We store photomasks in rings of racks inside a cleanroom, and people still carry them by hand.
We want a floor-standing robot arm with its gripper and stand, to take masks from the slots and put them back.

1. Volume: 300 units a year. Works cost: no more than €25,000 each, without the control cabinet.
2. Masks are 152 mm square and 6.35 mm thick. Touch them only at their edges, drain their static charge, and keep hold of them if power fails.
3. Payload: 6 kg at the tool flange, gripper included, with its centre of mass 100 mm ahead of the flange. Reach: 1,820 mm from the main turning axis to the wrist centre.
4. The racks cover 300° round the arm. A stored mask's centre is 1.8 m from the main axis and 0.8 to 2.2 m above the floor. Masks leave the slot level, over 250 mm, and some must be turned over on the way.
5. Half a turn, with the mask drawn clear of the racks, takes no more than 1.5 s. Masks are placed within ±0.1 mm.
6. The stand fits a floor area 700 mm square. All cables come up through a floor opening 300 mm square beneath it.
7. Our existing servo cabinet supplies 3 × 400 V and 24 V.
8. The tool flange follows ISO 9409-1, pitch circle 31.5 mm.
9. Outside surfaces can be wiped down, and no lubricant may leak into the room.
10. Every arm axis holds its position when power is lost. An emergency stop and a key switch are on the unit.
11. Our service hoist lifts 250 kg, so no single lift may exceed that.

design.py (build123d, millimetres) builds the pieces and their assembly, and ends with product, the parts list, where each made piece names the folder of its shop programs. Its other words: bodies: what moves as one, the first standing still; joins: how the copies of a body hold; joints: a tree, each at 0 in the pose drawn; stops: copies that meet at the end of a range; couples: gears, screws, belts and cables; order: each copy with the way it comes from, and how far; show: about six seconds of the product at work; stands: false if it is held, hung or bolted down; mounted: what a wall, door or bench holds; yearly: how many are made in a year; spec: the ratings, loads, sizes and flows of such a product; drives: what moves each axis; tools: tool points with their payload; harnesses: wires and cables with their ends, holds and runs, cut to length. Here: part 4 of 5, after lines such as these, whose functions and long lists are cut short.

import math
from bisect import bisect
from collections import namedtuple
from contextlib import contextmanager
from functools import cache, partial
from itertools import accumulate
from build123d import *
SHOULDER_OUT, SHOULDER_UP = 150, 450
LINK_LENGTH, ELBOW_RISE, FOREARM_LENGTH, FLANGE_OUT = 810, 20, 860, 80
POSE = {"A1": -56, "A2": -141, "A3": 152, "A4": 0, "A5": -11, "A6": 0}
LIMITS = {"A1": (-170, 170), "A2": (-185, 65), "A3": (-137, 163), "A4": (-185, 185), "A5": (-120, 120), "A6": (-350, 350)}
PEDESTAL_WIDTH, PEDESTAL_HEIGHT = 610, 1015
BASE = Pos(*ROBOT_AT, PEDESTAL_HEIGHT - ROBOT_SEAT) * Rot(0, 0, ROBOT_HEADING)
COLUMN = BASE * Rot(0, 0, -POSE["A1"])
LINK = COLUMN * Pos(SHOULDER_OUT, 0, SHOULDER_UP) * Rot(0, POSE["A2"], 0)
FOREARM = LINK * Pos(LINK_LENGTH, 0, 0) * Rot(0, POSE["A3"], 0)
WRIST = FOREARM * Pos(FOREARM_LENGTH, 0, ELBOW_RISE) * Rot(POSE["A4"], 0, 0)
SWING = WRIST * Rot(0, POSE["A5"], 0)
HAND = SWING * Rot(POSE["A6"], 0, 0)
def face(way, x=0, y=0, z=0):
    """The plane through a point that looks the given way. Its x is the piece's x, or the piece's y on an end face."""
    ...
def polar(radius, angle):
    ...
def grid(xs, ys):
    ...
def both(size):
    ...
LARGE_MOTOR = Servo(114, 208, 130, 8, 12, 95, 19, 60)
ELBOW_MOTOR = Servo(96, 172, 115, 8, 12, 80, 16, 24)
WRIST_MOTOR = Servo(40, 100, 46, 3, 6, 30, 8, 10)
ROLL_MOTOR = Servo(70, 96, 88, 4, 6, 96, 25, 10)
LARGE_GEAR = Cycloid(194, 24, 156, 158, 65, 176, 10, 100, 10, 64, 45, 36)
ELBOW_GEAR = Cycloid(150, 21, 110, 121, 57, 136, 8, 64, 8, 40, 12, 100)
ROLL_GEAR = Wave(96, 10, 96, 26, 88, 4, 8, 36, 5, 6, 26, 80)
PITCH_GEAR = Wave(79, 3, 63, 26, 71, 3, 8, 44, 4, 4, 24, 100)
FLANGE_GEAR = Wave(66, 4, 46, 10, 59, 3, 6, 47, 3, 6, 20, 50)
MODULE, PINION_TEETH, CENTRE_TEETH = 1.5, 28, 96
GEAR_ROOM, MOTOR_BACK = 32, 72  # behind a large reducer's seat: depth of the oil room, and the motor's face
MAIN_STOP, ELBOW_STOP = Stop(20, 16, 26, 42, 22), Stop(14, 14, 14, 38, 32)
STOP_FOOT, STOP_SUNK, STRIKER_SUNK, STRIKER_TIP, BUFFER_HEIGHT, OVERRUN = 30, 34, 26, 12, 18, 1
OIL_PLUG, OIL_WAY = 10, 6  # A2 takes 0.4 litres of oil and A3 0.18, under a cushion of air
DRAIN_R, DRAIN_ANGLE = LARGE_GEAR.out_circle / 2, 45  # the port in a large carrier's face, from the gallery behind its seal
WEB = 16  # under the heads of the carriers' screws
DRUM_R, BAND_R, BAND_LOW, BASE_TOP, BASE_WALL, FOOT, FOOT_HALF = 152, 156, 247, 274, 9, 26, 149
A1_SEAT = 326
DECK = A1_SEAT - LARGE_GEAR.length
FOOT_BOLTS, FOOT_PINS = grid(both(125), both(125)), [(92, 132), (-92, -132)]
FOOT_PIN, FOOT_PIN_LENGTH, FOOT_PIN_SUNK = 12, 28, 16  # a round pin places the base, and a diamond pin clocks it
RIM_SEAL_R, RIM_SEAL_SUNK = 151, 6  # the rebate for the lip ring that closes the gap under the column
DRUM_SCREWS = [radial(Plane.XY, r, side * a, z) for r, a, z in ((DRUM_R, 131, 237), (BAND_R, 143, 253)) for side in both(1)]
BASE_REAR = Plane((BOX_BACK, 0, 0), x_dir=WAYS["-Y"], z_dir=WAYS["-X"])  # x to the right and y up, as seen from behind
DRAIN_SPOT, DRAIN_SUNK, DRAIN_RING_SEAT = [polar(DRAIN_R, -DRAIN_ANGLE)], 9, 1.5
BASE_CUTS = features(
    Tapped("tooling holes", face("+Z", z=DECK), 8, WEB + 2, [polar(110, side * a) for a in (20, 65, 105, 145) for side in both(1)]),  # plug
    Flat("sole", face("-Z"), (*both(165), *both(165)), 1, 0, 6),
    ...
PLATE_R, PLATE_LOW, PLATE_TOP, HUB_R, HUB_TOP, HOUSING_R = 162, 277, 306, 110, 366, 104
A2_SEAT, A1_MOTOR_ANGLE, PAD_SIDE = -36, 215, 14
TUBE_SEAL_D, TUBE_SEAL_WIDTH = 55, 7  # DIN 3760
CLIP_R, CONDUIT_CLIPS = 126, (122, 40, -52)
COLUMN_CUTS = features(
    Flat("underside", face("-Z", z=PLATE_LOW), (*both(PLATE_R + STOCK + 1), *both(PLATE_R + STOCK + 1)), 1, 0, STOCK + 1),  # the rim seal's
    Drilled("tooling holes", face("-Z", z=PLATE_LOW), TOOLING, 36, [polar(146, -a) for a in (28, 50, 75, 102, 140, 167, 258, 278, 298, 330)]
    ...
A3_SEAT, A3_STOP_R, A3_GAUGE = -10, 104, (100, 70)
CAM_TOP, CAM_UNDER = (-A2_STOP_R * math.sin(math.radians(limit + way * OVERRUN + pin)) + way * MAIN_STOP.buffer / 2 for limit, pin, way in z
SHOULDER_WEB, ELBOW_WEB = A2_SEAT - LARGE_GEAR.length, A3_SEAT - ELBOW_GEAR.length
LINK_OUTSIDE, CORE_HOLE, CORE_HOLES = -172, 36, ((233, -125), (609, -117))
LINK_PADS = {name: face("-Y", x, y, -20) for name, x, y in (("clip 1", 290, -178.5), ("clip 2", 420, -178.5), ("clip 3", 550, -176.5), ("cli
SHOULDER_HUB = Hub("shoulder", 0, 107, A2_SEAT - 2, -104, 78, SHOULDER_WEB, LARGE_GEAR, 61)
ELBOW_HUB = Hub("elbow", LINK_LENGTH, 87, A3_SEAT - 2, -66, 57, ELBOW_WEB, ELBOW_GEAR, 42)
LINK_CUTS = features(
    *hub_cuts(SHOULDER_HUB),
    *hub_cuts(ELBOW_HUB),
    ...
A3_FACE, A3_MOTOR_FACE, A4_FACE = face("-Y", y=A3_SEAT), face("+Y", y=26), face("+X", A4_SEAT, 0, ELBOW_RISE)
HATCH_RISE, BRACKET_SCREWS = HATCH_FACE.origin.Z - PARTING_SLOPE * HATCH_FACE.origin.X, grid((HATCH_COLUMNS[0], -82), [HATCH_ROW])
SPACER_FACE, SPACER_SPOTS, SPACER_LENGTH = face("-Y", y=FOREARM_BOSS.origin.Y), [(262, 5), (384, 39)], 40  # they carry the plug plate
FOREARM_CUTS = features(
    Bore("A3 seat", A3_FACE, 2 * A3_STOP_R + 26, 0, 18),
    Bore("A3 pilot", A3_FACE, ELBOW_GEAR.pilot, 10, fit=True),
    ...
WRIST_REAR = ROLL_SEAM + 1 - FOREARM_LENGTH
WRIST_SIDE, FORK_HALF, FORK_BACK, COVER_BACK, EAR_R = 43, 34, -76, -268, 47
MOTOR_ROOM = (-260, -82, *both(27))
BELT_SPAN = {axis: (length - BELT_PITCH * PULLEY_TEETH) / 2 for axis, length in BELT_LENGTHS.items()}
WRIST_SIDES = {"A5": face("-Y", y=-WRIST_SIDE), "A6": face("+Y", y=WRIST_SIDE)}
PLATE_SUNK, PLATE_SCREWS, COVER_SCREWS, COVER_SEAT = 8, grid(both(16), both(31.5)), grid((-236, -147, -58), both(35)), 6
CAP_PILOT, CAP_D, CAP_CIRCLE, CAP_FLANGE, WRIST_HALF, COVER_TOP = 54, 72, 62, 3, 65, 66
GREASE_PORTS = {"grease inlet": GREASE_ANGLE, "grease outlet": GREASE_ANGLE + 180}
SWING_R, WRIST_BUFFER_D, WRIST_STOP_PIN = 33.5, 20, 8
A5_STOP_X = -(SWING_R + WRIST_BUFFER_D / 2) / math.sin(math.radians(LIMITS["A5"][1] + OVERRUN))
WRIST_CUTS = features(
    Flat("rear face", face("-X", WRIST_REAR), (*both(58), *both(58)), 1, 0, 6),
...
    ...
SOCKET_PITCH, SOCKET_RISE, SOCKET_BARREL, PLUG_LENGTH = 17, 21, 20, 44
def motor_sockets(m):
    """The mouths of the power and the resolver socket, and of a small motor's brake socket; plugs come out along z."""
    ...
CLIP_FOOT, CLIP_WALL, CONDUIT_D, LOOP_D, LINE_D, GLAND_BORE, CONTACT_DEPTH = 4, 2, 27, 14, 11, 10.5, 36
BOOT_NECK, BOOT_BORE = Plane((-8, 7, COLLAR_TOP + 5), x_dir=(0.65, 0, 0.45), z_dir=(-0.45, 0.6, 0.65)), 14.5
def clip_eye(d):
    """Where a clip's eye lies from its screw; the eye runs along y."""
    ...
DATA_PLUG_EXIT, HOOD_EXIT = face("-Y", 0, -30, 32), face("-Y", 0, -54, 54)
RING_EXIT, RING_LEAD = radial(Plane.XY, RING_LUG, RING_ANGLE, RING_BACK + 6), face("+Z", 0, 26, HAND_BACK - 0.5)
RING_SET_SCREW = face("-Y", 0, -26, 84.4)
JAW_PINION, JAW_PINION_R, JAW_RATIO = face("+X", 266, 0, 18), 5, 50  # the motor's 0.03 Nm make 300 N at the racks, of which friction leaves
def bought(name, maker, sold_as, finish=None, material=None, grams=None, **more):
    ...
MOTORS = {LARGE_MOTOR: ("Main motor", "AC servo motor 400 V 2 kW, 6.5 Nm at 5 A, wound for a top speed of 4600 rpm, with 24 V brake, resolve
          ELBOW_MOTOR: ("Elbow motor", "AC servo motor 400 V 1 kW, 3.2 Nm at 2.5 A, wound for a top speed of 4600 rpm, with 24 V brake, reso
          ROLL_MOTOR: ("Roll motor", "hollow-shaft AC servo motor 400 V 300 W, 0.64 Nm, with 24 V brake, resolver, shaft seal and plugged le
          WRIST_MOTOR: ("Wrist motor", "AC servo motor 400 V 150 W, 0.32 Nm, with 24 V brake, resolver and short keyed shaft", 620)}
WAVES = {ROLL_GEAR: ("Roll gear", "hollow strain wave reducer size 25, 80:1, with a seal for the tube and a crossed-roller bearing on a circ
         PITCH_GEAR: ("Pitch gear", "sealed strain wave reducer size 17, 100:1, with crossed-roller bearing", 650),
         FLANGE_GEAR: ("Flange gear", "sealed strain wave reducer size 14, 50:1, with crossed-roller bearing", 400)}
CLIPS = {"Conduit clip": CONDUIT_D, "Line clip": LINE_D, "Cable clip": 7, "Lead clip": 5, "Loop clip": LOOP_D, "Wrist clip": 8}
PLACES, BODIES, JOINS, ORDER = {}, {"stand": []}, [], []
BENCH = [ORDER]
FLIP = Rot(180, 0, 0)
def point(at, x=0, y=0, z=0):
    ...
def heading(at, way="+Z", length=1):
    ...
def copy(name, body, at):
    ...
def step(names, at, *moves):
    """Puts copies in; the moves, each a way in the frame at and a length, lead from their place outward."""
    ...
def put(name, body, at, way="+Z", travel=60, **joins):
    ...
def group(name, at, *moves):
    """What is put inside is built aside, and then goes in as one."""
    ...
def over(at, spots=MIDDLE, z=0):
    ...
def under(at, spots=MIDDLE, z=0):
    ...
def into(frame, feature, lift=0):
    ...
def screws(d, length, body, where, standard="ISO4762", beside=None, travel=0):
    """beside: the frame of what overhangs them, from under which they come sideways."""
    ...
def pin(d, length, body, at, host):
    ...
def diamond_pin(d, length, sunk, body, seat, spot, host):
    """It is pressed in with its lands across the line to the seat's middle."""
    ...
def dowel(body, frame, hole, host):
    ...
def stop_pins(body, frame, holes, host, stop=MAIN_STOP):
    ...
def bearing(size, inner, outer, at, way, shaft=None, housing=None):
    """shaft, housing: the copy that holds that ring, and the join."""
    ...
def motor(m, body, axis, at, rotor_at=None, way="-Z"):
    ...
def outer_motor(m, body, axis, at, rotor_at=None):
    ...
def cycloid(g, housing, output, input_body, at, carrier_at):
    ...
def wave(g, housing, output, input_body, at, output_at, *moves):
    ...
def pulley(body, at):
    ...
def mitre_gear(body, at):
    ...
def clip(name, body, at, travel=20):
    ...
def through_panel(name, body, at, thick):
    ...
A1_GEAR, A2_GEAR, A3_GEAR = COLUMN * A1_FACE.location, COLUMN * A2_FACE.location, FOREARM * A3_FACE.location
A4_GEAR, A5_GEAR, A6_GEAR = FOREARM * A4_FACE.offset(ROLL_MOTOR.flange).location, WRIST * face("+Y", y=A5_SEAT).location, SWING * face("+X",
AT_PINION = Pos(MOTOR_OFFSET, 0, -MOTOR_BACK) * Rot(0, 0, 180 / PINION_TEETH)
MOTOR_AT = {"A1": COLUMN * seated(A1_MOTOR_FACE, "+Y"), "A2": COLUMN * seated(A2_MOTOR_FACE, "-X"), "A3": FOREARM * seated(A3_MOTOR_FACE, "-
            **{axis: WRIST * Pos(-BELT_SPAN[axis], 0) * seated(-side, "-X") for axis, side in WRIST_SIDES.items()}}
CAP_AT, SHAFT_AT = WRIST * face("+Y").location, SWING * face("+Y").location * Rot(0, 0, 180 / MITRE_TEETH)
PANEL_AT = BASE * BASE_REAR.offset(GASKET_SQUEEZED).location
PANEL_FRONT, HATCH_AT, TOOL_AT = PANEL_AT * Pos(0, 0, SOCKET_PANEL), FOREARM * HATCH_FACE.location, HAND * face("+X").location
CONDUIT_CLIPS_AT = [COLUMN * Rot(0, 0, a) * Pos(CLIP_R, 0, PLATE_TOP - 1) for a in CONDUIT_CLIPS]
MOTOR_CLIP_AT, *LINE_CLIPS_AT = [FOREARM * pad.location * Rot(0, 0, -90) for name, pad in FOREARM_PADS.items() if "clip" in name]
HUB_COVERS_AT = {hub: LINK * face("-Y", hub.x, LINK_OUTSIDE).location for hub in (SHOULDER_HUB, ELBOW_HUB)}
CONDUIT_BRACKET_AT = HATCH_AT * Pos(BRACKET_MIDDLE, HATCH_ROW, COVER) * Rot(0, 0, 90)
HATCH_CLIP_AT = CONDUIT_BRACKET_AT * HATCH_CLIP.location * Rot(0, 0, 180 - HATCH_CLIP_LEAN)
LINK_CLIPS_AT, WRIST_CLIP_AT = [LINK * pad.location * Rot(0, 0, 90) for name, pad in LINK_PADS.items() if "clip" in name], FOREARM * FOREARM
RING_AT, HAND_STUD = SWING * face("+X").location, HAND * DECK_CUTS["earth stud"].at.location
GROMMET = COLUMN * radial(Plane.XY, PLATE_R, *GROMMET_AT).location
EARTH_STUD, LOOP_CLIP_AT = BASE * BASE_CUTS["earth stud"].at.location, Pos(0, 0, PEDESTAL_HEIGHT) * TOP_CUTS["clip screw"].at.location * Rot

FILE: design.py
LEAD_CLIPS_AT = into(Pos(0, 0, PEDESTAL_HEIGHT), TOP_CUTS["lead clips"])
FRAME_STUD, LINK_STUD = Pos(0, 0, PEDESTAL_HEIGHT) * TOP_CUTS["earth stud"].at.location, LINK * LINK_PADS["earth stud"].location
SIDES = [Rot(0, 0, 90 * k) for k in range(4)]
STRAP_STUDS = [*into(BASE, BASE_CUTS["strap stud"]), *into(TOP, TOP_CUTS["strap stud"])]


def weld_frame():
    floor = put("Floor plate", "stand", Pos())
    posts = [put("Post", "stand", side * Pos(POST_AT, POST_AT, FLOOR_PLATE), weld=floor) for side in SIDES]
    for k, side in enumerate(SIDES):
        put("Brace", "stand", side * Pos(0, POST_AT, PEDESTAL_HEIGHT / 2) * Rot(0, 90 - BRACE_ANGLE, 0), "+Y", POST, weld=[posts[k], posts[k - 3]])
    for side, post in zip(SIDES, posts):
        put("Post plate", "stand", side * Pos(POST_AT, POST_AT, PEDESTAL_HEIGHT - TOP_PLATE), weld=post)
    for at, k in zip(into(Pos(0, 0, PEDESTAL_HEIGHT), TOP_CUTS["frame dowels"], -TOP_PLATE - POST_PLATE), (3, 1)):
        pin(FRAME_DOWEL, 30, "stand", at, f"Post plate-{k}")
    put("Top plate", "stand", Pos(0, 0, PEDESTAL_HEIGHT))
    screws(10, 30, "stand", into(Pos(0, 0, PEDESTAL_HEIGHT), TOP_CUTS["frame screws"], -TOP_CUTS["frame screw seats"].depth))
    clip("Loop clip", "stand", LOOP_CLIP_AT)
    for at in LEAD_CLIPS_AT:
        clip("Lead clip", "stand", at)
    put("Top sheet", "stand", Pos(0, 0, PEDESTAL_HEIGHT))
    screws(8, 12, "stand", over(TOP, SHEET_SCREWS), "ISO7380")
    pin(FOOT_PIN, FOOT_PIN_LENGTH, "stand", BASE * Pos(*FOOT_PINS[0], -FOOT_PIN_SUNK), "Top plate-1")
    diamond_pin(FOOT_PIN, FOOT_PIN_LENGTH, FOOT_PIN_SUNK, "stand", BASE, FOOT_PINS[1], "Top plate-1")


def build_column():
    put("Column", "column", COLUMN)
    put("Tube seal", "column", A1_GEAR * Pos(0, 0, -GEAR_ROOM - TUBE_SEAL_WIDTH) * FLIP, "-Z", 100, press="Column-1")  # lip toward the oil
    put("Striker pin", "column", *into(COLUMN, COLUMN_CUTS["striker seat"], -STRIKER_SUNK), glue="Column-1")
    stop_pins("column", COLUMN, COLUMN_CUTS["stop seat"], "Column-1")
    for at in into(COLUMN, COLUMN_CUTS["A2 oil plugs"]):
        put("Oil plug", "column", at, travel=20)
    for plugs, sunk in (("A1 filler plug", 1), ("A1 vent plug", 1), ("rim plug 1", 3), ("rim plug 2", 3)):
        screws(10, 10, "column", into(COLUMN, COLUMN_CUTS[plugs], -sunk), "ISO4026")
    for axis in ("A1", "A2"):
        put("Zeroing gauge", "column", *into(COLUMN, COLUMN_CUTS[f"{axis} gauge"]))
    for at in CONDUIT_CLIPS_AT:
        clip("Conduit clip", "column", at)
    put("Tie bracket", "column", COLUMN * COLUMN_CUTS["bracket screws"].at.location)
    screws(5, 12, "column", into(COLUMN, COLUMN_CUTS["bracket screws"], PANEL), "ISO7380")
    cycloid(LARGE_GEAR, "column", "stand", "A1 gear", A1_GEAR, BASE * face("-Z", z=A1_SEAT).location)
    put("Cable tube", "stand", BASE * Pos(0, 0, DECK - 4), "-Z", TUBE_LENGTH + 10, glue="Main reducer carrier-1")
    cycloid(LARGE_GEAR, "column", "link", "A2 gear", A2_GEAR, LINK * face("-Y", y=A2_SEAT).location)
    put("End cap", "link", LINK * face("-Y", y=SHOULDER_WEB).location, press="Main reducer carrier-2")  # keeps the oil from the link
    screws(OIL_WAY, 6, "link", over(LINK * face("-Y", y=SHOULDER_WEB).location, [polar(DRAIN_R, DRAIN_ANGLE)], -0.5), "ISO4026")  # A2 drains by the column's lower plug


def build_base():
    put("Base", "stand", BASE)
    stop_pins("stand", BASE, BASE_CUTS["stop seat"], "Base-1")
    dowel("stand", BASE, BASE_CUTS["dowel"], "Base-1")
    screws(8, 8, "stand", into(BASE, BASE_CUTS["tooling holes"], -2), "ISO4026")
    screws(OIL_PLUG, 10, "stand", into(BASE, BASE_CUTS["drain plug"], -1), "ISO4026")
    put(bought("O ring 9", partial(make_o_ring, 9, 2), "ORING 9x2", material="rubber FKM"), "stand", *into(BASE, BASE_CUTS["drain ring seat"], -DRAIN_RING_SEAT / 2), travel=10)
    put("Rim seal", "stand", BASE * Pos(0, 0, BASE_TOP - RIM_SEAL_SUNK), travel=20, press="Base-1")
    with group("column", BASE, ("+Z", 60)):
        build_column()
    screws(10, 30, "stand", under(BASE, BASE_CUTS["carrier screws"].spots, DECK - WEB))
    put("Cable bracket", "stand", BASE * Pos(0, 0, DECK - WEB), "-Z", 260)
    screws(5, 12, "stand", into(BASE, BASE_CUTS["bracket screws"], PANEL), "ISO7380")
    outer_motor(LARGE_MOTOR, "column", "A1", MOTOR_AT["A1"], A1_GEAR * AT_PINION)
    outer_motor(LARGE_MOTOR, "column", "A2", MOTOR_AT["A2"], A2_GEAR * AT_PINION)


def build_link():
    put("Link", "link", LINK)
    for hub in (SHOULDER_HUB, ELBOW_HUB):
        dowel("link", LINK, LINK_CUTS[f"{hub.name} dowel"], "Link-1")
    screws(8, 8, "link", into(LINK, LINK_CUTS["hub plug"], -2), "ISO4026")
    for at in LINK_CLIPS_AT:
        clip("Conduit clip", "link", at)


def screw_hub(hub):
    d, seats = hub.gear.out_screw, LINK_CUTS[f"{hub.name} screw seats"]
    step([copy(f"Washer M{d}", "link", at) for at in into(LINK, seats)], LINK, ("-Y", 100))
    screws(d, 30, "link", into(LINK, seats, WASHERS[d][2]))
    put(f"{hub.name.title()} cover", "link", HUB_COVERS_AT[hub], travel=40)
    screws(4, 10, "link", into(LINK, LINK_CUTS[f"{hub.name} cover screws"], COVER), "ISO7380")


def build_forearm():
    put("Forearm", "forearm", FOREARM)
    stop_pins("forearm", FOREARM, FOREARM_CUTS["stop seat"], "Forearm-1", ELBOW_STOP)
    put("Zeroing gauge", "forearm", *into(FOREARM, FOREARM_CUTS["A3 gauge"]))
    for name in ("filler", "drain"):
        screws(OIL_PLUG, 10, "forearm", into(FOREARM, FOREARM_CUTS[f"{name} plug"], -1.5), "ISO4026")
    screws(5, 8, "forearm", into(FOREARM, FOREARM_CUTS["blank screws"]), "ISO7380")
    cycloid(ELBOW_GEAR, "forearm", "link", "A3 rotor", A3_GEAR, LINK * face("-Y", LINK_LENGTH, A3_SEAT).location)
    outer_motor(ELBOW_MOTOR, "forearm", "A3", MOTOR_AT["A3"], FOREARM * face("-Y", *A3_MOTOR_FACE.origin).location)
    motor(ROLL_MOTOR, "forearm", "A4", A4_GEAR, way="+Z")
    wave(ROLL_GEAR, "forearm", "wrist", "A4 rotor", A4_GEAR, A4_GEAR * Rot(0, 0, POSE["A4"]), ("+Z", 40))
    screws(4, 25, "forearm", over(A4_GEAR, FOREARM_CUTS["A4 screws"].spots, ROLL_GEAR.thick))
    for at in LINE_CLIPS_AT:
        clip("Line clip", "forearm", at)


def build_swing():
    put("Swing housing", "swing", SWING)
    pin(SWING_DOWEL, 12, "swing", *into(SWING, SWING_CUTS["dowel"], -SWING_CUTS["dowel"].depth), "Swing housing-1")
    for name in ("inlet", "outlet"):
        screws(6, 6, "swing", into(SWING, SWING_CUTS[f"grease {name}"], -0.5), "ISO4026")
    with group("A6 gear", SWING, ("+X", 70)):
        wave(FLANGE_GEAR, "swing", "hand", "A6 gear", A6_GEAR, TOOL_AT * Pos(0, 0, A6_SEAT), ("+Z", 10))
        mitre_gear("A6 gear", SWING * face("+X").location)
    screws(3, 10, "swing", into(SWING, SWING_CUTS["A6 screws"], FLANGE_GEAR.thick))
    flange = TOOL_AT * Pos(0, 0, FLANGE_OUT - FLANGE_THICK)
    put("Tool flange", "hand", flange)
    screws(3, 8, "hand", into(flange, TOOL_FLANGE.holes[2]))

def build_wrist():
    with group("wrist housing", WRIST, ("+X", 150)):
        put("Wrist housing", "wrist", WRIST)
        put("Wrist tube", "wrist", WRIST * face("-X", MOTOR_ROOM[0]).location, glue="Wrist housing-1")
        put("Tube bush", "wrist", WRIST * face("-X", MOTOR_ROOM[0] - WRIST_TUBE_LENGTH).location, travel=20, press="Wrist tube-1")
        put("Roll seal", "wrist", WRIST * face("-X", WRIST_REAR).location, travel=WRIST_TUBE_LENGTH, press="Wrist housing-1")  # lip toward the grease
        for name in GREASE_PORTS:
            screws(OIL_PLUG, 10, "wrist", into(WRIST, WRIST_CUTS[name], -1.5), "ISO4026")
    heads = over(WRIST * face("+X", MOTOR_ROOM[0]).location, WRIST_CUTS["A4 screws"].spots)
    step([copy("Washer M5", "wrist", at) for at in heads], WRIST, ("+X", 20), ("+Y", 70))
    screws(5, 35, "wrist", [at * Pos(0, 0, WASHERS[5][2]) for at in heads])
    put("Fork plug", "wrist", *into(WRIST, WRIST_CUTS["driver way"]), travel=140, press="Wrist housing-1")
    with group("swing", SWING, ("+X", 100)):
        build_swing()
    wave(PITCH_GEAR, "wrist", "swing", "A5 gear", A5_GEAR, SWING * face("+Y", y=A5_SEAT).location, ("-Z", 50))  # from outside, through the ear into the swing housing
    screws(3, 8, "wrist", into(WRIST, WRIST_CUTS["A5 screws"], PITCH_GEAR.thick), "ISO10642")
    screws(PITCH_GEAR.out_screw, 40, "swing", into(SWING, SWING_CUTS["screw seats"], -SWING_CUTS["screw seats"].depth))  # through the bore of the bearing cap
    with group("bearing cap", CAP_AT, ("+Z", 60)):
        put("Bearing cap", "wrist", CAP_AT)
        # The cap presses this seal home over a forked shim, which is then drawn out of the gap at the ear.
        put("Swing seal", "swing", CAP_AT * Pos(0, 0, SWING_LEFT - SWING_SEAL[2]), "-Z", 20, press="Swing housing-1")
        bearing("6804", "wrist", "swing", CAP_AT * Pos(0, 0, SWING_BEARING_AT), "-Z", ("Bearing cap-1", "press"))
        with group("bevel shaft", CAP_AT, ("-Z", 40)):
            shaft = put("Bevel shaft", "A6 shaft", SHAFT_AT)
            put("Shaft seal", "wrist", CAP_AT * Pos(0, 0, SHAFT_SEAL_AT), travel=30, press="Bearing cap-1")
            for z, way in zip(RACES_AT, ("-Z", "+Z")):
                bearing("688", "A6 shaft", "wrist", CAP_AT * Pos(0, 0, z), way, (shaft, "press"), ("Bearing cap-1", "glue"))  # pressed on by their inner rings
            put("Shim", "A6 shaft", SHAFT_AT, "-Z", 20)
            for z in KEYS_AT.values():
                put("Key", "A6 shaft", SHAFT_AT * Pos(0, 0, z), "+X", 10, press=shaft)
            mitre_gear("A6 shaft", SHAFT_AT)
    screws(3, 8, "wrist", into(WRIST, WRIST_CUTS["cap screws"], CAP_FLANGE), "ISO10642")
    buffer = put("Wrist buffer", "wrist", CAP_AT * Pos(A5_STOP_X, 0, 8), "-Y")
    stop = bought(f"Pin {WRIST_STOP_PIN}x80", partial(make_pin, WRIST_STOP_PIN, 80), f"ISO2338 {WRIST_STOP_PIN}x80")
    put(stop, "wrist", CAP_AT * Pos(A5_STOP_X, 0, -40), travel=90, press=["Wrist housing-1", buffer])
    for (axis, side), driven in zip(WRIST_SIDES.items(), ("A5 gear", "A6 shaft")):
        flange, pulleys = WRIST * side.location * Pos(-BELT_SPAN[axis], 0), WRIST * side.offset(PULLEY_AT - WRIST_SIDE).location
        plate = flange * Pos(0, 0, -PLATE_SUNK)
        with group(f"{axis} motor", plate, ("+Z", 120)):
            motor(WRIST_MOTOR, "wrist", axis, MOTOR_AT[axis], flange)
            put("Motor plate", "wrist", plate)
            screws(3, 8, "wrist", into(plate, MOTOR_PLATE_CUTS["motor screws"]), "ISO10642")
            pulley(f"{axis} rotor", pulleys * Pos(-BELT_SPAN[axis], 0))
        screws(3, 10, "wrist", over(plate, PLATE_SCREWS, PLATE_FOOT))
        pulley(driven, pulleys if axis == "A5" else SHAFT_AT * Pos(0, 0, PULLEY_AT))
        BENCH[-1].append({"put": [copy(f"{axis} belt", "wrist", pulleys * Pos(-BELT_SPAN[axis] / 2, 0, PULLEY_WIDTH / 2))], "in_place": "wound"})  # endless, and slid on with the pulley


def close_round_harness():
    """The harnesses are drawn in with their plugs on; what grips them is split, and follows."""
    put("Earth stud", "stand", EARTH_STUD)
    put("Earth stud", "link", LINK_STUD)
    BENCH[-1].append({"put": [copy("Tube boot", "column", COLUMN)], "in_place": "opened"})
    JOINS.append(["Tube boot-1", "Column-1", "press"])
    for x, y in CORE_HOLES:
        put("Core plug", "link", LINK * face("+Y", x, y).location, travel=20, press="Link-1")
    clip("Cable clip", "forearm", MOTOR_CLIP_AT)
    clip("Wrist clip", "forearm", WRIST_CLIP_AT, 100)
    for at in into(FOREARM, FOREARM_CUTS["spacers"]):
        put("Spacer", "forearm", at, travel=100)
    put("Plug plate", "forearm", FOREARM * PLUG_PLATE_AT.location)
    screws(5, 8, "forearm", over(FOREARM * PLUG_PLATE_AT.location, SPACER_SPOTS, SHEET), "ISO7380")
    step([copy("Cable bush", "wrist", WRIST * face("-X", MOTOR_ROOM[0]).location)], WRIST, ("+X", 20), ("+Y", 60))
    JOINS.append(["Cable bush-1", "Wrist tube-1", "press"])


def build_panel():
    put("Connector panel", "stand", PANEL_AT)
    for at in under(PANEL_FRONT, PANEL_CUTS["standoffs"].spots):
        put("Standoff", "stand", at, "-Z", press="Connector panel-1")
    for name, at in zip(("Capped socket", "Capped socket", "Service socket", "Data socket"), over(PANEL_FRONT, [*CAPPED_SOCKETS, DATA_SOCKET])):
        through_panel(name, "stand", at, SOCKET_PANEL)
    put("Motor socket", "stand", PANEL_FRONT * Pos(MOTOR_SOCKET))
    screws(4, 8, "stand", into(PANEL_AT, PANEL_CUTS["housing screws"], 4), "ISO7380")
    screws(3, 6, "stand", into(PANEL_AT, PANEL_CUTS["cap anchor"]), "ISO7380")
    put("Earth bar", "stand", EARTH_BAR)
    screws(4, 12, "stand", over(EARTH_BAR, EARTH_BAR_SCREWS, EARTH_BAR_HIGH))
    put("Resolver board", "stand", BOARD)
    screws(3, 6, "stand", over(BOARD, BOARD_SCREWS, BOARD_THICK), "ISO7380")


BOARD = PANEL_FRONT * Pos(*BOARD_AT, -STANDOFF) * Rot(0, 180, 0)
EARTH_BAR = PANEL_AT * Pos(EARTH_BAR_AT) * FLIP


def close_covers():
    put("Panel gasket", "stand", BASE * BASE_REAR.location)
    with group("connector panel", PANEL_AT, ("+Z", 60)):
        build_panel()
    screws(5, 12, "stand", over(PANEL_FRONT, BASE_CUTS["panel screws"].spots), "ISO7380")
    put("Cable guard", "column", COLUMN, (*polar(1, sum(GUARD_SPAN) / 2), 0))
    for k in (1, 2):
        screws(5, 12, "column", into(COLUMN, COLUMN_CUTS[f"guard screw {k}"], SHEET), "ISO7380")
    with group("hatch", HATCH_AT, ("+Z", 20)):
        put("Hatch", "forearm", HATCH_AT)
        put("Cable gland", "forearm", HATCH_AT * Pos(*GLAND_AT, COVER), "-X", press="Hatch-1")
    screws(4, 10, "forearm", over(HATCH_AT, [spot for spot in FOREARM_CUTS["hatch screws"].spots if spot not in BRACKET_SCREWS], COVER), "ISO7380")
    with group("conduit bracket", CONDUIT_BRACKET_AT, ("+Z", 30)):
        bracket = put("Conduit bracket", "forearm", CONDUIT_BRACKET_AT)
        put("Clinch nut", "forearm", *under(HATCH_CLIP_AT, z=-PANEL), travel=10, press=bracket)
    screws(4, 12, "forearm", over(HATCH_AT, BRACKET_SCREWS, COVER + PANEL), "ISO7380")
    clip("Conduit clip", "forearm", HATCH_CLIP_AT)
    for at in (WRIST, WRIST * FLIP):
        put("Wrist cover", "wrist", at, "+Y")
        screws(3, 12, "wrist", into(at, COVER_CUTS["screw seats"]))
        lid = at * COVER_CUTS["lid screws"].at.location
        put("Pulley lid", "wrist", lid, travel=20)
        screws(3, 8, "wrist", into(lid, PULLEY_LID_CUTS["screws"]), "ISO10642")


def build_deck():
    put("Hand deck", "hand", HAND)
    put("Hand cover", "hand", HAND * DECK_CUTS["cover screws"].at.location, travel=20)
    screws(3, 6, "hand", into(HAND, DECK_CUTS["cover screws"], SHEET), "ISO7380")
    step([copy("Gripper drive", "hand", HAND), copy("Gripper rotor", "gripper rotor", HAND * JAW_PINION.location),
          copy("Gripper pinion", "gripper pinion", HAND * JAW_PINION.location), copy("Left jaw", "left jaw", HAND), copy("Right jaw", "right jaw", HAND)], HAND, ("+Z", 30))
    screws(4, 16, "hand", into(HAND, DECK_CUTS["drive screws"]), "ISO7380")
    put("Mask sensor", "hand", HAND * DECK_CUTS["sensor screws"].at.location)
    screws(3, 14, "hand", into(HAND, DECK_CUTS["sensor screws"], SENSOR_THICK))
    for body, side in (("left jaw", 1), ("right jaw", -1)):
        put("Finger", body, HAND * Pos(0, 0, JAW_TOP + FINGER_THICK / 2) * Rot(90 - 90 * side, 0, 0), (0, 0, side))
        screws(4, 12, body, over(HAND, [(x, side * y) for x, y in JAW_SCREWS], JAW_TOP + FINGER_THICK))
        put("Pad", body, HAND * Pos(PAD_AT[0], side * PAD_AT[1], JAW_TOP - GROOVE_DOWN) * Rot(90 - 90 * side, 0, 0), (0, 0, -side))
        screws(3, 20, body, over(HAND, [(x, side * y) for x, y in FINGER_CUTS["pad screws"].spots], JAW_TOP + FINGER_THICK))


def build_gripper():
    with group("adapter", TOOL_AT, ("+Z", 60)):  # its pin is pressed in on the bench, so the A6 gear takes none of that force
        adapter = put("Adapter", "hand", TOOL_AT * Pos(0, 0, FLANGE_OUT))
        pin(TOOL_PIN, 40, "hand", TOOL_AT * Pos(*TOOL_PIN_AT, FLANGE_OUT - 9), adapter)
    with group("slip ring", TOOL_AT, ("+Z", 50)):
        step([copy("Slip ring stator", "swing", RING_AT), copy("Slip ring rotor", "hand", TOOL_AT)], TOOL_AT, ("+Z", 10))
        put("Line bracket", "swing", RING_AT * LINE_BRACKET_AT.location, travel=20)
        screws(3, 8, "swing", over(RING_AT * LINE_BRACKET_AT.location, LINE_BRACKET_SCREWS, PANEL), "ISO7380")
    screws(3, 6, "hand", [TOOL_AT * RING_SET_SCREW.location], "ISO4026")
    arm = SWING * SWING_CUTS["arm screws"].at.location
    put("Torque arm", "swing", arm)
    screws(3, 6, "swing", over(arm, [*ARM_SCREWS, (RING_SCREW, 0)], SHEET), "ISO7380")
    back = TOOL_AT * Pos(0, 0, HAND_BACK)
    put("Hand back", "hand", back)
    screws(5, 40, "hand", over(back, TOOL_SCREWS, HAND_PLATE))
    with group("deck", HAND, ("+X", 40)):
        build_deck()
    screws(4, 16, "hand", under(back, BACK_CUTS["deck screws"].spots), "ISO7380")
    put("Hand earth stud", "hand", HAND_STUD, travel=20)
    put("Hand hood", "hand", HAND * Pos(HOOD_MIDDLE, 0) * Rot(0, 0, -90), travel=80)
    for way in ("-Y", "+Y"):
        screws(3, 8, "hand", into(HAND, DECK_CUTS[f"hood screws {way}"], SHEET), "ISO7380")


def dress_pedestal():
    put("Edge bush", "stand", CABLE_HOLE, travel=30, press="Top plate-1")
    for at in (FRAME_STUD, *STRAP_STUDS):
        put("Earth stud", "stand", at, travel=20)
    put("Data plug", "stand", PANEL_FRONT * Pos(DATA_SOCKET))
    put("Motor hood", "stand", PANEL_FRONT * Pos(MOTOR_SOCKET))
    with group("funnel", FUNNEL, ("+Z", 40)):
        stem = put("Funnel stem", "stand", FUNNEL * Pos(0, 0, FUNNEL_FOOT), weld=put("Funnel foot", "stand", FUNNEL))
        put("Funnel mouth", "stand", FUNNEL * Pos(0, 0, FUNNEL_FOOT + FUNNEL_STEM), weld=stem)
    screws(4, 12, "stand", over(FUNNEL, FUNNEL_SCREWS, FUNNEL_FOOT), beside=FUNNEL)
    put("Grommet", "column", GROMMET, snap="Cable guard-1")
    with group("button box", BUTTON_BOX, ("+Z", 90)):
        put("Box tray", "stand", BUTTON_BOX)
        for at in over(BUTTON_BOX, TRAY_SCREWS, SHEET):
            put("Clinch nut", "stand", at, travel=90, press="Box tray-1")
        put("Box lid", "stand", BUTTON_BOX * Rot(0, 0, 90), travel=90, weld="Box tray-1")
        put("Switch guard", "stand", BUTTON_BOX * Pos(SWITCHES["Key switch"], 0, BOX_SIZE[2]))
        for (name, x), lift in zip(SWITCHES.items(), (0, SHEET)):
            put(name, "stand", BUTTON_BOX * Pos(x, 0, BOX_SIZE[2] + lift))
            put(f"{name} contacts", "stand", BUTTON_BOX * Pos(x, 0, BOX_SIZE[2] - SHEET), "-Z", 90)
    screws(5, 35, "stand", under(BUTTON_BOX, TRAY_SCREWS, -SHEET - TOP_PLATE))
    for at in DRUM_SCREWS:
        screws(5, 12, "stand", [BASE * at.location], "ISO7380")
    for at in into(BASE, BASE_CUTS["earth screws"]):
        put("Earth plate", "stand", at, travel=20)
        screws(8, 12, "stand", over(at, z=2), "ISO7380")
    for side in SIDES:
        at = side * face("-Y", y=-FRAME / 2).location
        put("Side panel", "stand", at)
        screws(8, 12, "stand", over(at, grid(both(POST_AT), PANEL_ROWS), SHEET), "ISO7380")


weld_frame()
with group("base and column", BASE, ("+Z", 60)):
    build_base()
screws(16, 50, "stand", over(BASE, FOOT_BOLTS, FOOT), beside=BASE)
with group("link", LINK, ("-Y", 120)):
    build_link()
screw_hub(SHOULDER_HUB)
with group("forearm", FOREARM, ("+Y", 120)):
    build_forearm()
screw_hub(ELBOW_HUB)
build_wrist()
close_round_harness()
close_covers()
build_gripper()
dress_pedestal()


# ---------------------------------------------------------------- Axes, gearing and drives
def hinge(name, on, moves, at, way):
    joint = {"name": name, "type": "hinge", "on": on, "moves": moves, "at": point(at), "axis": heading(at, way)}
    return {**joint, "range": [limit - POSE[name] for limit in LIMITS[name]]} if name in LIMITS else joint


# The ranges are the controller's, which also keeps the gripper off the arm and the pedestal.
# The A6 shaft runs in the wrist's bearing cap, on the A5 line, so its motor must also turn with A5; its turn is counted from the swing housing
JOINTS = [
    hinge("A1", "stand", "column", A1_GEAR * Pos(0, 0, 30), "+Z"), hinge("A2", "column", "link", A2_GEAR * Pos(0, 0, 30), "-Z"), hinge("A3", "link", "forearm", A3_GEAR * Pos(0, 0, 26), "-Z"),
    hinge("A4", "forearm", "wrist", A4_GEAR * Pos(0, 0, 20), "+Z"), hinge("A5", "wrist", "swing", WRIST, "+Y"), hinge("A6", "swing", "hand", A6_GEAR, "+Z"),
    *(hinge(name, on, name, at, "+Z") for name, on, at in (
        ("A1 gear", "column", A1_GEAR * Pos(0, 0, -20)), ("A2 gear", "column", A2_GEAR * Pos(0, 0, -20)), ("A5 gear", "wrist", A5_GEAR), ("A6 gear", "swing", A6_GEAR),
        ("A6 shaft", "swing", SHAFT_AT * Pos(0, 0, SUPPORT_AT)), ("gripper rotor", "hand", HAND * JAW_PINION.location * Pos(0, 0, -30)), ("gripper pinion", "hand", HAND * JAW_PINION.location))),
    *(hinge(f"{axis} rotor", on, f"{axis} rotor", MOTOR_AT[axis], "+Z") for axis, on in zip(POSE, ("column", "column", "forearm", "forearm", "wrist", "wrist"))),
    *({"name": f"{side} jaw", "type": "slide", "on": "hand", "moves": f"{side} jaw", "at": point(HAND, 271, y, 18), "axis": heading(HAND, way), "range": [0, JAW_STROKE]}
      for side, y, way in (("left", 42, "-Y"), ("right", -42, "+Y"))),
]


def couple(follows, drive, ratio, *between, **more):
    return {"follows": follows, "drive": drive, "between": list(between), **({"ratio": ratio} if ratio else {}), **more}


COUPLES = [
    *(couple(f"A{k} gear", f"A{k}", -LARGE_GEAR.ratio, f"Main reducer input gear-{k}", f"Main reducer carrier-{k}", unit=True) for k in (1, 2)),
    *(couple(f"A{k} rotor", f"A{k} gear", -CENTRE_TEETH / PINION_TEETH, f"Pinion-{k}", f"Main reducer input gear-{k}") for k in (1, 2)),
    couple("A3 rotor", "A3", ELBOW_GEAR.ratio, "Elbow reducer input gear-1", "Elbow reducer carrier-1", unit=True),
    *(couple(follows, drive, -g.ratio, f"{WAVES[g][0]} wave generator-1", f"{WAVES[g][0]} flexspline-1", unit=True)
      for follows, drive, g in (("A4 rotor", "A4", ROLL_GEAR), ("A5 gear", "A5", PITCH_GEAR), ("A6 gear", "A6", FLANGE_GEAR))),
    couple("A5 rotor", "A5 gear", None, "Pulley-1", "Pulley-2", belt="A5 belt-1"),
    couple("A6 shaft", "A6 gear", -1, "Mitre gear-2", "Mitre gear-1"),
    couple("A6 rotor", "A6 shaft", None, "Pulley-3", "Pulley-4", belt="A6 belt-1"),
    couple("gripper pinion", "left jaw", math.degrees(1 / JAW_PINION_R), "Gripper pinion-1", "Left jaw-1", unit=True),
    couple("gripper rotor", "gripper pinion", JAW_RATIO, "Gripper rotor-1", "Gripper pinion-1", unit=True),
    couple("right jaw", "gripper pinion", math.radians(JAW_PINION_R), "Right jaw-1", "Gripper pinion-1", unit=True),
]
DRIVES = [
    *({"joint": axis, "by": [f"{name} stator-{k}", f"{name} rotor-{k}"], "rated": rated, "peak": peak, "speed": speed, "brake": True, **({"with": "A5"} if axis == "A6" else {})}
      for axis, name, k, rated, peak, speed in (("A1", "Main motor", 1, 680, 1000, 220), ("A2", "Main motor", 2, 680, 1600, 210), ("A3", "Elbow motor", 1, 270, 600, 270),
                                                ("A4", "Roll motor", 1, 34, 45, 380), ("A5", "Wrist motor", 1, 22, 45, 310), ("A6", "Wrist motor", 2, 8, 18, 490))),
    {"joint": "left jaw", "by": ["Gripper drive-1", "Gripper rotor-1"], "rated": 200, "peak": 250, "speed": 40, "brake": True},
]


def reach(turn, out, up, seconds, **more):
    x, z, forearm = out - SHOULDER_OUT, up - SHOULDER_UP, math.hypot(FOREARM_LENGTH, ELBOW_RISE)
    bend = math.acos((x * x + z * z - LINK_LENGTH ** 2 - forearm ** 2) / (2 * LINK_LENGTH * forearm))
    a2 = -math.degrees(math.atan2(z, x) + math.atan2(forearm * math.sin(bend), LINK_LENGTH + forearm * math.cos(bend)))
    a3 = math.degrees(bend + math.atan2(ELBOW_RISE, FOREARM_LENGTH))
    angles = {"A1": turn, "A2": a2, "A3": a3, "A5": -a2 - a3}
    return {"move": {**{axis: round(angle - POSE[axis], 1) for axis, angle in angles.items()}, **more}, "seconds": seconds}


SHOW = [
    reach(-110, 850, 1350, 1.2), reach(-110, 1100, 1350, 0.7), {"move": {"left jaw": 6}, "seconds": 0.3}, reach(-110, 850, 1360, 0.7),
    reach(-20, 750, 850, 1.2, A4=90, A5=60, A6=90), reach(90, 900, 250, 1.4, A4=0, A6=0),
    reach(90, 1150, 250, 0.7), {"move": {"left jaw": 0}, "seconds": 0.3}, reach(90, 900, 250, 0.7), {"move": dict.fromkeys(POSE, 0), "seconds": 1.5},
]


# ---------------------------------------------------------------- Wiring
# Supplies, all from the cabinet, which holds their breakers and fuses and is left out:
#   Motor rail: six servo amplifiers, 3 x 400 V, through the motor cable and the heavy-duty socket. A1 and A2 take 5 A, A3 2.5 A, A4 0.8 A, A5 and A6 0.5 A, and 2.5 times that for seconds.
#   Brake rail: one 24 V output for each brake, 0.6 A on A1 to A3 and 0.3 A in the wrist, on the same cable. The brakes close without it.
#   Logic rail: 24 V, 0.5 A through the data cable to the resolver board, whose J1 to J6 read each motor's resolver and thermistor, and J8 the zeroing probe.
#   Tool rail: 24 V, 0.7 A through the screened tool line and the slip ring to the gripper's drive and the mask sensor, with two outputs and two inputs of the controller.
#     The jaws move only while one of CLOSE and OPEN is high and the other low; else, and without supply, the drive's brake holds the mask.
#   Stop circuit: both contacts of the emergency stop and of the key switch go to the safety relay, which takes the torque off the amplifiers and cuts the brake rail.
#   Earth: from the leading contact in the connector's frame, which also earths its shells, to the bar on the panel; from there a core each to the base, the link and every motor.
#     The longest, to A6, has 0.09 ohm, and A5's lies parallel to it. Paint is masked under bar, studs and motors. The pedestal has a lead of its own.
#     A core of the tool line earths the gripper's deck, whose anodising is masked under its stud and the drive.
def end(on, by, at, out="+Z", **more):
    return {"on": on, "by": by, "at": point(at), "out": heading(at, out), "row": heading(at, "+X"), **more}


def open_end(x, y):
    return {"by": "open", "at": [x, y, 30], "out": [0, 0, 1]}


def hold(at, along, **holder):
    return {**holder, "at": point(at), "along": heading(at, along)}


def run(start, length, stop, frame=None, *points, **more):
    return {"via": [start, length, *(point(frame, *p) for p in points), stop], **more}


def round_plate(start, stop):
    return [(*polar(CLIP_R + EYE.position.X, a), PLATE_TOP - 1 + EYE.position.Z) for a in range(start - 20, stop + 10, -20)]


MOTOR_AMPS = dict(zip(POSE, (5, 5, 2.5, 0.8, 0.5, 0.5)))
POWER_CORES = (("U", "black"), ("V", "brown"), ("W", "grey"), ("PE", "green-yellow"), ("BRAKE+", "red"), ("BRAKE-", "blue"))
CORE_COLOURS = ("white", "brown", "green", "yellow", "grey", "pink", "blue", "red", "black")  # DIN 47100
DATA_NETS, PROBE_NETS, TOOL_NETS = ("+24V", "GND", "BUS_A", "BUS_B"), ("+3V3", "GND", "PROBE"), ("TOOL_24V", "TOOL_0V", "CLOSE", "GRIPPED", "MASK", "OPEN", "PE", "SCREEN")
Core = namedtuple("Core", "net axis pin wire amps")


def power_core(axis, pin):
    """Whatever lies beside a phase is insulated as the phase is."""
    (name, colour), large = POWER_CORES[pin - 1], MOTOR_AMPS[axis] > 1
    gauge, amps = (18, 0) if name == "PE" else (24, 0.6 if large else 0.3) if "BRAKE" in name else (20 if large else 24, MOTOR_AMPS[axis])
    return Core(name if name == "PE" else f"{axis}_{name}", axis, pin, f"AWG{gauge} flex PTFE 600 V {colour}", amps)


POWER = [power_core(axis, pin + 1) for axis in POSE for pin in range(len(POWER_CORES))]
EARTHS, BRAKES = [c for c in POWER if c.net == "PE"], [c for c in POWER if "BRAKE" in c.net]
# The phases take 1 to 18 in the connector's 500 V module, the brakes 21 to 32 in a module of their own.
CONTACTS_OF_SOCKET = {**dict(enumerate((c for c in POWER if c not in EARTHS + BRAKES), 1)), **dict(enumerate(BRAKES, 21))}
SOURCES = {**{c: f"x30.{k}" for k, c in CONTACTS_OF_SOCKET.items()}, **{c: f"earth bar.{k}" for k, c in enumerate(EARTHS, 1)}}
SOCKET_SPOTS = {**dict(enumerate([*grid(range(-12, 13, 6), range(-4, 21, 8)), *grid(range(-10, 11, 4), (-19, -14))], 1)), "PE": (0, -26)}


def cable(kind, d, start, stop, nets, amps):
    return {"kind": kind, "d": d, "from": start, "to": stop, "cores": [[net, str(k), str(k), "green-yellow" if net == "PE" else colour, amps] for k, (net, colour) in enumerate(zip(nets, CORE_COLOURS), 1)]}


def tool_cable(start, stop):
    """One of the tool line's three lengths. The screen goes on through the plugs' shells and its drain, and is earthed in the cabinet."""
    length = cable("8x0.14 screened robot cable 600 V", 5.4, start, stop, TOOL_NETS, 0.02)
    return {**length, "cores": [[*core[:4], 0.7] if "TOOL" in core[0] else core for core in length["cores"]]}


ARM_PLUGS = {"A1": "A1", "A2": "A2", "A3": "A3", "A4": "roll", "A5": "wrist", "A6": "wrist"}  # where the arm's harness hands each motor's cores on


def plug_pin(plug, axis, pin, count):
    """In the plugs that A5 and A6 share, A6 has the second half."""
    return str(pin + count * (axis == "A6" and plug.startswith("wrist")))


def power_pin(plug, core):
    """From the forearm on, phases and earth have 600 V plugs to themselves, and the brakes smaller ones."""
    if core in BRAKES and ARM_PLUGS[core.axis] != core.axis:
        return f"{plug} brake.{plug_pin(plug, core.axis, core.pin - 4, 2)}"
    return f"{plug} power.{plug_pin(plug, core.axis, core.pin, 4)}"

def resolver_cable(axis, start, stop):
    """Its ninth core is the screen's drain, which meets the earthed panel through the board's ground plane."""
    k = int(axis[1])
    nets = [*(f"{pair}_{pole}" for pair in (f"EXC{(k + 2) // 3}", f"SIN{k}", f"COS{k}") for pole in "PN"), f"TEMP{k}", "GND", "GND"]
    pins = lambda n: (plug_pin(plug, axis, n, len(nets)) for plug in (start, stop))
    return {"kind": "9x0.08 screened robot cable in twisted pairs", "d": 3.6, "from": start, "to": stop,
            "cores": [[net, *pins(n), colour, 0.05] for n, (net, colour) in enumerate(zip(nets, CORE_COLOURS), 1)]}


def motor_ends(*axes):
    ends = {}
    for k, (axis, m, case) in enumerate(zip(POSE, (LARGE_MOTOR, LARGE_MOTOR, ELBOW_MOTOR, ROLL_MOTOR, WRIST_MOTOR, WRIST_MOTOR), (1, 2, 1, 1, 1, 2))):
        for n, (kind, small, socket) in enumerate(zip(("power", "resolver", "brake"), ("Mini-Fit 2x2", "JST GH 9", "Micro-Fit 2x1"), motor_sockets(m)), 1):
            on, mouth = f"{MOTORS[m][0]} case-{case}", MOTOR_AT[axis] * socket.location
            if axis in axes:
                ends[f"{axis} {kind}"] = (end(on, "M17 9", mouth * Pos(0, 0, PLUG_LENGTH), drawn=f"Motor plug-{2 * k + n}", keyed=f"{kind} insert") if k < 3
                                          else end(on, "lead", mouth, pitch=1) if m == ROLL_MOTOR else end(on, small, mouth, keyed=f"marked {axis}"))
    return ends


# Under the forearm's hatch the arm's harness ends in six plug pairs on the plug plate, at which the roll motor and the wrist come off
HATCH_PLUGS = {"wrist power": ("Mini-Fit 2x4", (285, -24, 30)), "wrist brake": ("Micro-Fit 2x2", (285, -19, 19)), "wrist resolver": ("Micro-Fit 2x9", (285, -28.5, 42)),
               "roll power": ("Mini-Fit 2x2", (405, -23, -4)), "roll brake": ("Micro-Fit 2x1", (405, -23, 7)), "roll resolver": ("Micro-Fit 2x5", (405, -25, 17))}
# The tool line parts behind the cable guard and on the forearm, so each stretch that flexes is changed by itself and the arm comes free of the pedestal
LINE_PLUGS = {"column": (COLUMN * Pos(-122, 62, 336), (0.1, 0.94, -0.33)), "forearm": (FOREARM * Pos(285, -13.5, 89.5), "+X")}


def line_plug(body, other, way):
    at, along = LINE_PLUGS[body]
    return {f"{body} plug": {"by": "M8 8", "at": point(at), "out": heading(at, along, way), "body": body, "mates": f"{other}.{body} plug"}}


def plate_tie(name, d):
    return {name: hold(FOREARM * PLUG_PLATE_AT.location * Pos(*tie_spot(*PLATE_TIES[name]), SHEET + d / 2), "+X", tie="Plug plate-1", after="Plug plate-1")}


def hatch_plugs(unit, other, out):
    return {name: {"by": by, "at": point(FOREARM, *at), "out": heading(FOREARM, out), "row": heading(FOREARM, "+Y"), "body": "forearm", "mates": f"{other}.{name}"}
            for name, (by, at) in HATCH_PLUGS.items() if name.startswith(unit)}


EYE = clip_eye(CONDUIT_D)
LINE_HOLDS = {f"line {k}": hold(at * clip_eye(LINE_D), "+Y", by=f"Line clip-{k}") for k, at in enumerate(LINE_CLIPS_AT, 1)}
SOCKET_BACK = PANEL_FRONT * Pos(*MOTOR_SOCKET, -14)
# At every joint the PTFE cores lie loose and dry in their sleeve or conduit, so each twists by itself. A resolver cable bears 500 degrees a metre; A1 asks 480 between tie and boot, and A4 500 between clip and bush.
# From the column to the forearm the conduit is clipped on outside, and crosses A2 and A3 in free loops that touch nothing. The tool cable in it bears 370 degrees a metre; A2 asks 60 and A3 210.
# Bundles and conduit are clamped without twist at the middle of each range.
ARM_HARNESS = {
    "name": "Arm", "after": "A6 belt-1",
    "ends": {
        "x30": end("Motor socket-1", "spring", SOCKET_BACK, "-Z", amps=10, pins={str(k): point(SOCKET_BACK, *SOCKET_SPOTS[k]) for k in (*CONTACTS_OF_SOCKET, "PE")}),
        "earth bar": end("Earth bar-1", "spring", EARTH_BAR * Pos(0, 0, EARTH_BAR_HIGH), row=heading(EARTH_BAR, "+Y"), pitch=5),
        "base earth": end("Earth stud-1", "ring M5", EARTH_STUD, "-Y", row=heading(EARTH_STUD), after="Earth stud-1"),
        "link earth": end("Earth stud-2", "ring M5", LINK_STUD, "-X", row=heading(LINK_STUD), after="Earth stud-2"),
        **line_plug("column", "Pedestal line", 1), **line_plug("forearm", "Wrist line", -1),
        **{f"j{k}": {"board": "Resolver board-1", "ref": f"J{k}", "keyed": f"marked A{k}"} for k in range(1, 7)},
        **motor_ends("A1", "A2", "A3"), **hatch_plugs("roll", "Roll", "-X"), **hatch_plugs("wrist", "Wrist", "+X")},
    "holds": {
        "in base": hold(BASE * Pos(-85, -5, 40), "+X"), "bracket": hold(BASE * Pos(BRACKET_X - 10, 0, DECK - WEB - BRACKET_DROP), "+Z", tie="Cable bracket-1"),
        "boot": hold(COLUMN * BOOT_NECK.location, "+Z", by="Tube boot-1", after="Tube boot-1"), "column": hold(COLUMN * Pos(-17.5, 37, 392), "+Y", tie="Tie bracket-1"),
        **{f"plate {k}": hold(at * EYE, "-Y", by=f"Conduit clip-{k}") for k, at in enumerate(CONDUIT_CLIPS_AT, 1)},
        **{f"link {k}": hold(at * EYE, "-Y", by=f"Conduit clip-{k + len(CONDUIT_CLIPS_AT)}") for k, at in enumerate(LINK_CLIPS_AT, 1)},
        "earth branch": hold(LINK_CLIPS_AT[1] * EYE * Pos(0, 40), "-Y", body="link"),
        "hatch clip": hold(HATCH_CLIP_AT * EYE, "-Y", by="Conduit clip-8", after="Conduit clip-8"),
        "at hatch": hold(HATCH_AT * Pos(GLAND_AT[0] - 2, GLAND_AT[1], 56), "-Z", body="forearm"), "gland": hold(HATCH_AT * Pos(*GLAND_AT, 10), "-Z", by="Cable gland-1", after="@hatch"),
        **plate_tie("trunk tie", 11), **plate_tie("fork tie", 11), **plate_tie("return tie", 9),
        "motor clip": hold(MOTOR_CLIP_AT * clip_eye(CLIPS["Cable clip"]), "-Y", by="Cable clip-1", after="Cable clip-1"), "line 1": LINE_HOLDS["line 1"]},
    "runs": [
        run("x30", 190, "in base", BASE, (-150, -55, 125), (-125, -25, 65)), *(run(f"j{k}", 116 + k, "in base") for k in range(1, 7)),
        run("earth bar", 150, "in base", BASE, (-165, -66, 62), (-120, -16, 44)),
        run("in base", 185, "base earth", BASE, (-125, 2, 60), (-165, 5, 120)), run("in base", 125, "bracket", BASE, (-50, -3, 24), (-15, 0, 20)),
        run("bracket", 350, "boot", COLUMN, (0, 0, 250), (0, -5, 355), cover="sleeve"), run("boot", 36, "column", cover="sleeve"),
        run("column", 150, "A1 power", COLUMN, (-38, 62, 405), (-85, 40, 435), cover="sleeve"), run("column", 165, "A1 resolver", COLUMN, (-30, 68, 415), (-52, 45, 450)),
        run("column", 120, "A2 power", cover="sleeve"), run("column", 106, "A2 resolver"),
        run("column", 205, "plate 1", COLUMN, (-36, 72, 390), (-80, 74, 378), (-106, 82, 352), (-102, 104, 330), cover="sleeve"),
        *(run(f"plate {k}", length, f"plate {k + 1}", COLUMN, *round_plate(*CONDUIT_CLIPS[k - 1:k + 1]), cover="conduit 20") for k, length in ((1, 214), (2, 240))),
        {"via": ["plate 3", 720, *(point(COLUMN, *p) for p in ((50, -185, 325), (100, -255, 350), (170, -250, 430))), point(LINK, 70, -225, -20), point(LINK, 230, -200, 0), "link 1"], "cover": "conduit 20"},
        *(run(*stretch, cover="conduit 20") for stretch in (("link 1", 91, "earth branch"), ("earth branch", 40, "link 2"), ("link 2", 131, "link 3"), ("link 3", 121, "link 4"))),
        run("earth branch", 105, "link earth", LINK, (405, -192, -22), (450, -184, -22), cover="shrink"),
        # This loop is cut for the whole range of A3, and so stands out further than a stocker needs
        {"via": ["link 4", 660, point(LINK, 770, -205, 0), point(LINK, 800, -290, 10), point(FOREARM, 170, -320, 15), point(FOREARM, 272, -232, 22), "hatch clip"], "cover": "conduit 20"},
        run("hatch clip", 45, "at hatch", cover="sleeve"),
        run("at hatch", 258, "motor clip", FOREARM, (240, -85, -35), (220, -45, -72), (175, 5, -74), cover="sleeve"),
        run("motor clip", 170, "A3 power", FOREARM, (55, 46, -84), cover="sleeve"), run("motor clip", 155, "A3 resolver", FOREARM, (45, 46, -90)),
        run("at hatch", 47, "gland", cover="sleeve"), run("gland", 90, "trunk tie", FOREARM, (245, -30, 16), cover="sleeve"), run("trunk tie", 56, "fork tie", cover="sleeve"),
        run("fork tie", 95, "return tie", FOREARM, (372, -26, 6), (380, -30, 22), (366, -24, 40), cover="sleeve"),
        *(run(tie, length, plug) for tie, length, plug in (("fork tie", 52, "roll power"), ("fork tie", 54, "roll brake"), ("fork tie", 56, "roll resolver"),
                                                           ("return tie", 48, "wrist power"), ("return tie", 55, "wrist brake"), ("return tie", 50, "wrist resolver"))),
        run("column plug", 59, "plate 1"),
        run("at hatch", 225, "line 1", FOREARM, (205, -82, 24), (172, -62, 55), (168, -35, 88), (195, -13, 92), cover="white conduit 8"), run("line 1", 20, "forearm plug", cover="white conduit 8")],
    "wires": [*([c.net, SOURCES[c], power_pin(ARM_PLUGS[c.axis], c), c.wire, c.amps] for c in POWER),
              ["PE", "earth bar.7", "link earth.1", EARTHS[0].wire], ["PE", "earth bar.8", "base earth.1", "2.5 mm2 green-yellow"], ["PE", "x30.PE", "earth bar.9", "2.5 mm2 green-yellow"]],
    "cables": [*(resolver_cable(axis, f"j{k}", f"{ARM_PLUGS[axis]} resolver") for k, axis in enumerate(POSE, 1)),
               tool_cable("column plug", "forearm plug")]}
PEDESTAL_LINE = {
    "name": "Pedestal line", "after": "@funnel", "ends": {"cabinet": open_end(-125, 130), **line_plug("column", "Arm", -1)},
    "holds": {"clip": hold(LOOP_CLIP_AT * clip_eye(LOOP_D), "+Y", by="Loop clip-1"), "grommet": hold(GROMMET * Pos(0, 0, -6), "-Z", by="Grommet-1", after="Grommet-1")},
    "runs": [run("cabinet", 1000, "clip", Pos(), (-125, 130, 500), (-120, 125, 920), cover="white conduit 10"),
             run("clip", 1500, "grommet", FUNNEL, (290, 25, -110), (265, 20, -340), (140, 10, -450), (15, 0, -340), (0, 0, -80), (0, 0, 215), (14, -52, 266), (57, -137, 298), (112, -202, 333), (154, -182, 350),
                 cover="white conduit 10"),  # the loop in the pedestal pays out as A1 turns
             run("grommet", 45, "column plug")],
    "cables": [tool_cable("cabinet", "column plug")]}
WRIST_LINE = {
    "name": "Wrist line", "after": "Torque arm-1", "ends": {**line_plug("forearm", "Arm", 1), "ring": end("Slip ring stator-1", "M8 8", RING_AT * RING_EXIT.location)},
    "holds": {**{name: LINE_HOLDS[name] for name in ("line 2", "line 3")}, "tie": hold(RING_AT * LINE_BRACKET_AT.location * Pos(RING_TIE, 0, -4), "-X", tie="Line bracket-1")},
    "runs": [run("forearm plug", 20, "line 2", cover="white conduit 8"), run("line 2", 96, "line 3", cover="white conduit 8"),
             # This loop is cut for the whole range of A4 and A5, and so hangs lower than a stocker needs
             run("line 3", 720, "tie", WRIST, (-340, -45, 60), (-255, -105, 10), (-160, -135, -45), (-50, -145, -85), (50, -125, -85), cover="white sleeve"), run("tie", 18.5, "ring")],
    "cables": [tool_cable("forearm plug", "ring")]}


def motor_leads(unit, after, out, holds, *runs):
    axes = [axis for axis, plug in ARM_PLUGS.items() if plug == unit]
    return {"name": unit.title(), "after": after, "ends": {**hatch_plugs(unit, "Arm", out), **motor_ends(*axes)}, "holds": holds, "runs": list(runs),
            "wires": [[c.net, power_pin(unit, c), power_pin(c.axis, c), c.wire, c.amps] for c in POWER if c.axis in axes],
            "cables": [resolver_cable(axis, f"{unit} resolver", f"{axis} resolver") for axis in axes]}


ROLL_HARNESS = motor_leads("roll", "Roll motor case-1", "+X", {}, run("roll power", 38, "A4 power"), run("roll brake", 41, "A4 brake"), run("roll resolver", 40, "A4 resolver"))
WRIST_HARNESS = motor_leads(
    "wrist", "A6 belt-1", "-X",
    {"clip": hold(WRIST_CLIP_AT * clip_eye(CLIPS["Wrist clip"]), "-Y", by="Wrist clip-1", after="Wrist clip-1"), "bush": hold(WRIST * Pos(MOTOR_ROOM[0] - 5, 0), "+X", by="Cable bush-1", after="Cable bush-1"),
     **plate_tie("wrist tie", 9)},
    run("wrist power", 48, "wrist tie"), run("wrist brake", 55, "wrist tie"), run("wrist resolver", 50, "wrist tie"),
    run("wrist tie", 105, "clip", FOREARM, (200, -16, 39), (188, 1, 29), (200, 18, 19), cover="sleeve"),
    run("clip", 373, "bush", FOREARM, (330, 9, ELBOW_RISE), (440, 0, ELBOW_RISE), (560, 0, ELBOW_RISE), cover="sleeve"),
    run("bush", 58, "A5 power"), run("bush", 65, "A5 resolver"), run("bush", 66, "A5 brake"), run("bush", 145, "A6 brake", WRIST, (-205, -8, -23.5), (-160, -18, -23.5)),
    run("bush", 140, "A6 power", WRIST, (-205, 5, -23.5), (-160, 10, -23.5)), run("bush", 145, "A6 resolver", WRIST, (-205, -5, 23.5), (-162, -11, 23.5)))


def panel_lead(name, ref, spot, nets, amps, length, *points):
    return {"name": name, "after": "Resolver board-1", "runs": [run("board", length, "socket", PANEL_FRONT, *points, cover="twisted")],
            "ends": {"board": {"board": "Resolver board-1", "ref": ref}, "socket": end(f"{name} socket-1", "solder", PANEL_FRONT * Pos(*spot, -11), "-Z", pitch=3)},
            "wires": [[net, f"board.{k}", f"socket.{k}", f"AWG24 {colour}", amps] for k, (net, colour) in enumerate(zip(nets, CORE_COLOURS), 1)]}


CONTACTS = {name: BUTTON_BOX * Pos(x, 0, BOX_SIZE[2] - SHEET - CONTACT_DEPTH) for name, x in SWITCHES.items()}
HARNESSES = [
    ARM_HARNESS,
    PEDESTAL_LINE,
    WRIST_LINE,
    ROLL_HARNESS,
    WRIST_HARNESS,
    panel_lead("Data", "J7", DATA_SOCKET, DATA_NETS, 0.5, 85, (22, 68, -48)),
    panel_lead("Service", "J8", CAPPED_SOCKETS[2], PROBE_NETS, 0.02, 145, (-34, 88, -44), (-62, 152, -40)),
    {"name": "Hand", "after": "@deck",
     "ends": {"ring": end("Slip ring rotor-1", "lead", TOOL_AT * RING_LEAD.location, pitch=1), "drive": end("Gripper drive-1", "M8 5", HAND * face("-X", DRIVE_AT - 30, 30, 20).location),
              "sensor": end("Mask sensor-1", "JST GH 3", HAND * face("-X", HAND_END, 0, SENSOR_LOW).location),
              "earth": end("Hand earth stud-1", "ring M5", HAND_STUD, "-X", row=heading(HAND_STUD), after="Hand earth stud-1")},
     "holds": {"fork": hold(HAND * Pos(135, 3, 25), "+X", body="hand")},
     "runs": [run("ring", 31, "fork"), run("fork", 65, "drive"), run("fork", 72, "earth"), run("fork", 168, "sensor", HAND, (180, 0, 14), (*SENSOR_HOLE, -4), (215, 0, -14))],
     "wires": [*([TOOL_NETS[k - 1], f"ring.{k}", f"{unit}.{pin}", f"AWG26 {colour}", amps] for unit, amps, pins in (("drive", 0.6, (1, 4, 2, 3, 6)), ("sensor", 0.03, (1, 5, 2)))
                 for pin, (k, colour) in enumerate(zip(pins, ("brown", "white", "blue", "black", "grey")), 1)), ["PE", "ring.7", "earth.1", "AWG22 green-yellow"]]},
    {"name": "Motor cable", "after": "Motor hood-1",
     "ends": {"hood": end("Motor socket-1", "heavy-duty 33", PANEL_FRONT * Pos(MOTOR_SOCKET) * HOOD_EXIT.location, drawn="Motor hood-1", amps=10), "cabinet": open_end(150, -110)},
     "runs": [run("hood", 1085, "cabinet", CABLE_HOLE, (-5, -8, 0), (-5, -8, -60))],
     "cables": [{"kind": "31x0.75 screened cable 600 V", "d": 17, "from": "hood", "to": "cabinet",
                 "cores": [*([c.net, str(k), str(k), c.wire.split()[-1], c.amps] for k, c in CONTACTS_OF_SOCKET.items()), ["PE", "PE", "PE", "green-yellow 2.5 mm2", 0]]}]},
    {"name": "Data cable", "after": "Motor hood-1",
     "ends": {"plug": end("Data socket-1", "M23 8", PANEL_FRONT * Pos(DATA_SOCKET) * DATA_PLUG_EXIT.location, drawn="Data plug-1"), "cabinet": open_end(110, -140)},
     "runs": [run("plug", 1035, "cabinet", CABLE_HOLE, (15, 10, -30))], "cables": [cable("4x0.34 screened cable", 7, "plug", "cabinet", DATA_NETS, 0.5)]},
    {"name": "Earth lead", "after": "Earth stud-3", "ends": {"stud": end("Earth stud-3", "ring M5", FRAME_STUD, "-Y", row=heading(FRAME_STUD)), "cabinet": open_end(-170, -50)},
     "runs": [run("stud", 1105, "cabinet")], "wires": [["PE", "stud.1", "cabinet.1", "6 mm2 green-yellow"]]},
    {"name": "Earth strap", "after": "Earth stud-5", "wires": [["PE", "base.1", "top.1", "4 mm2 green-yellow"]], "runs": [run("base", 135, "top", BASE, (90, -168, 58), (80, -205, 45), (80, -232, 12))],
     "ends": {name: end(f"Earth stud-{k}", "ring M5", at, out, row=heading(at)) for name, k, at, out in zip(("base", "top"), (4, 5), STRAP_STUDS, ("+Y", (0.7, -0.7, 0)))}},
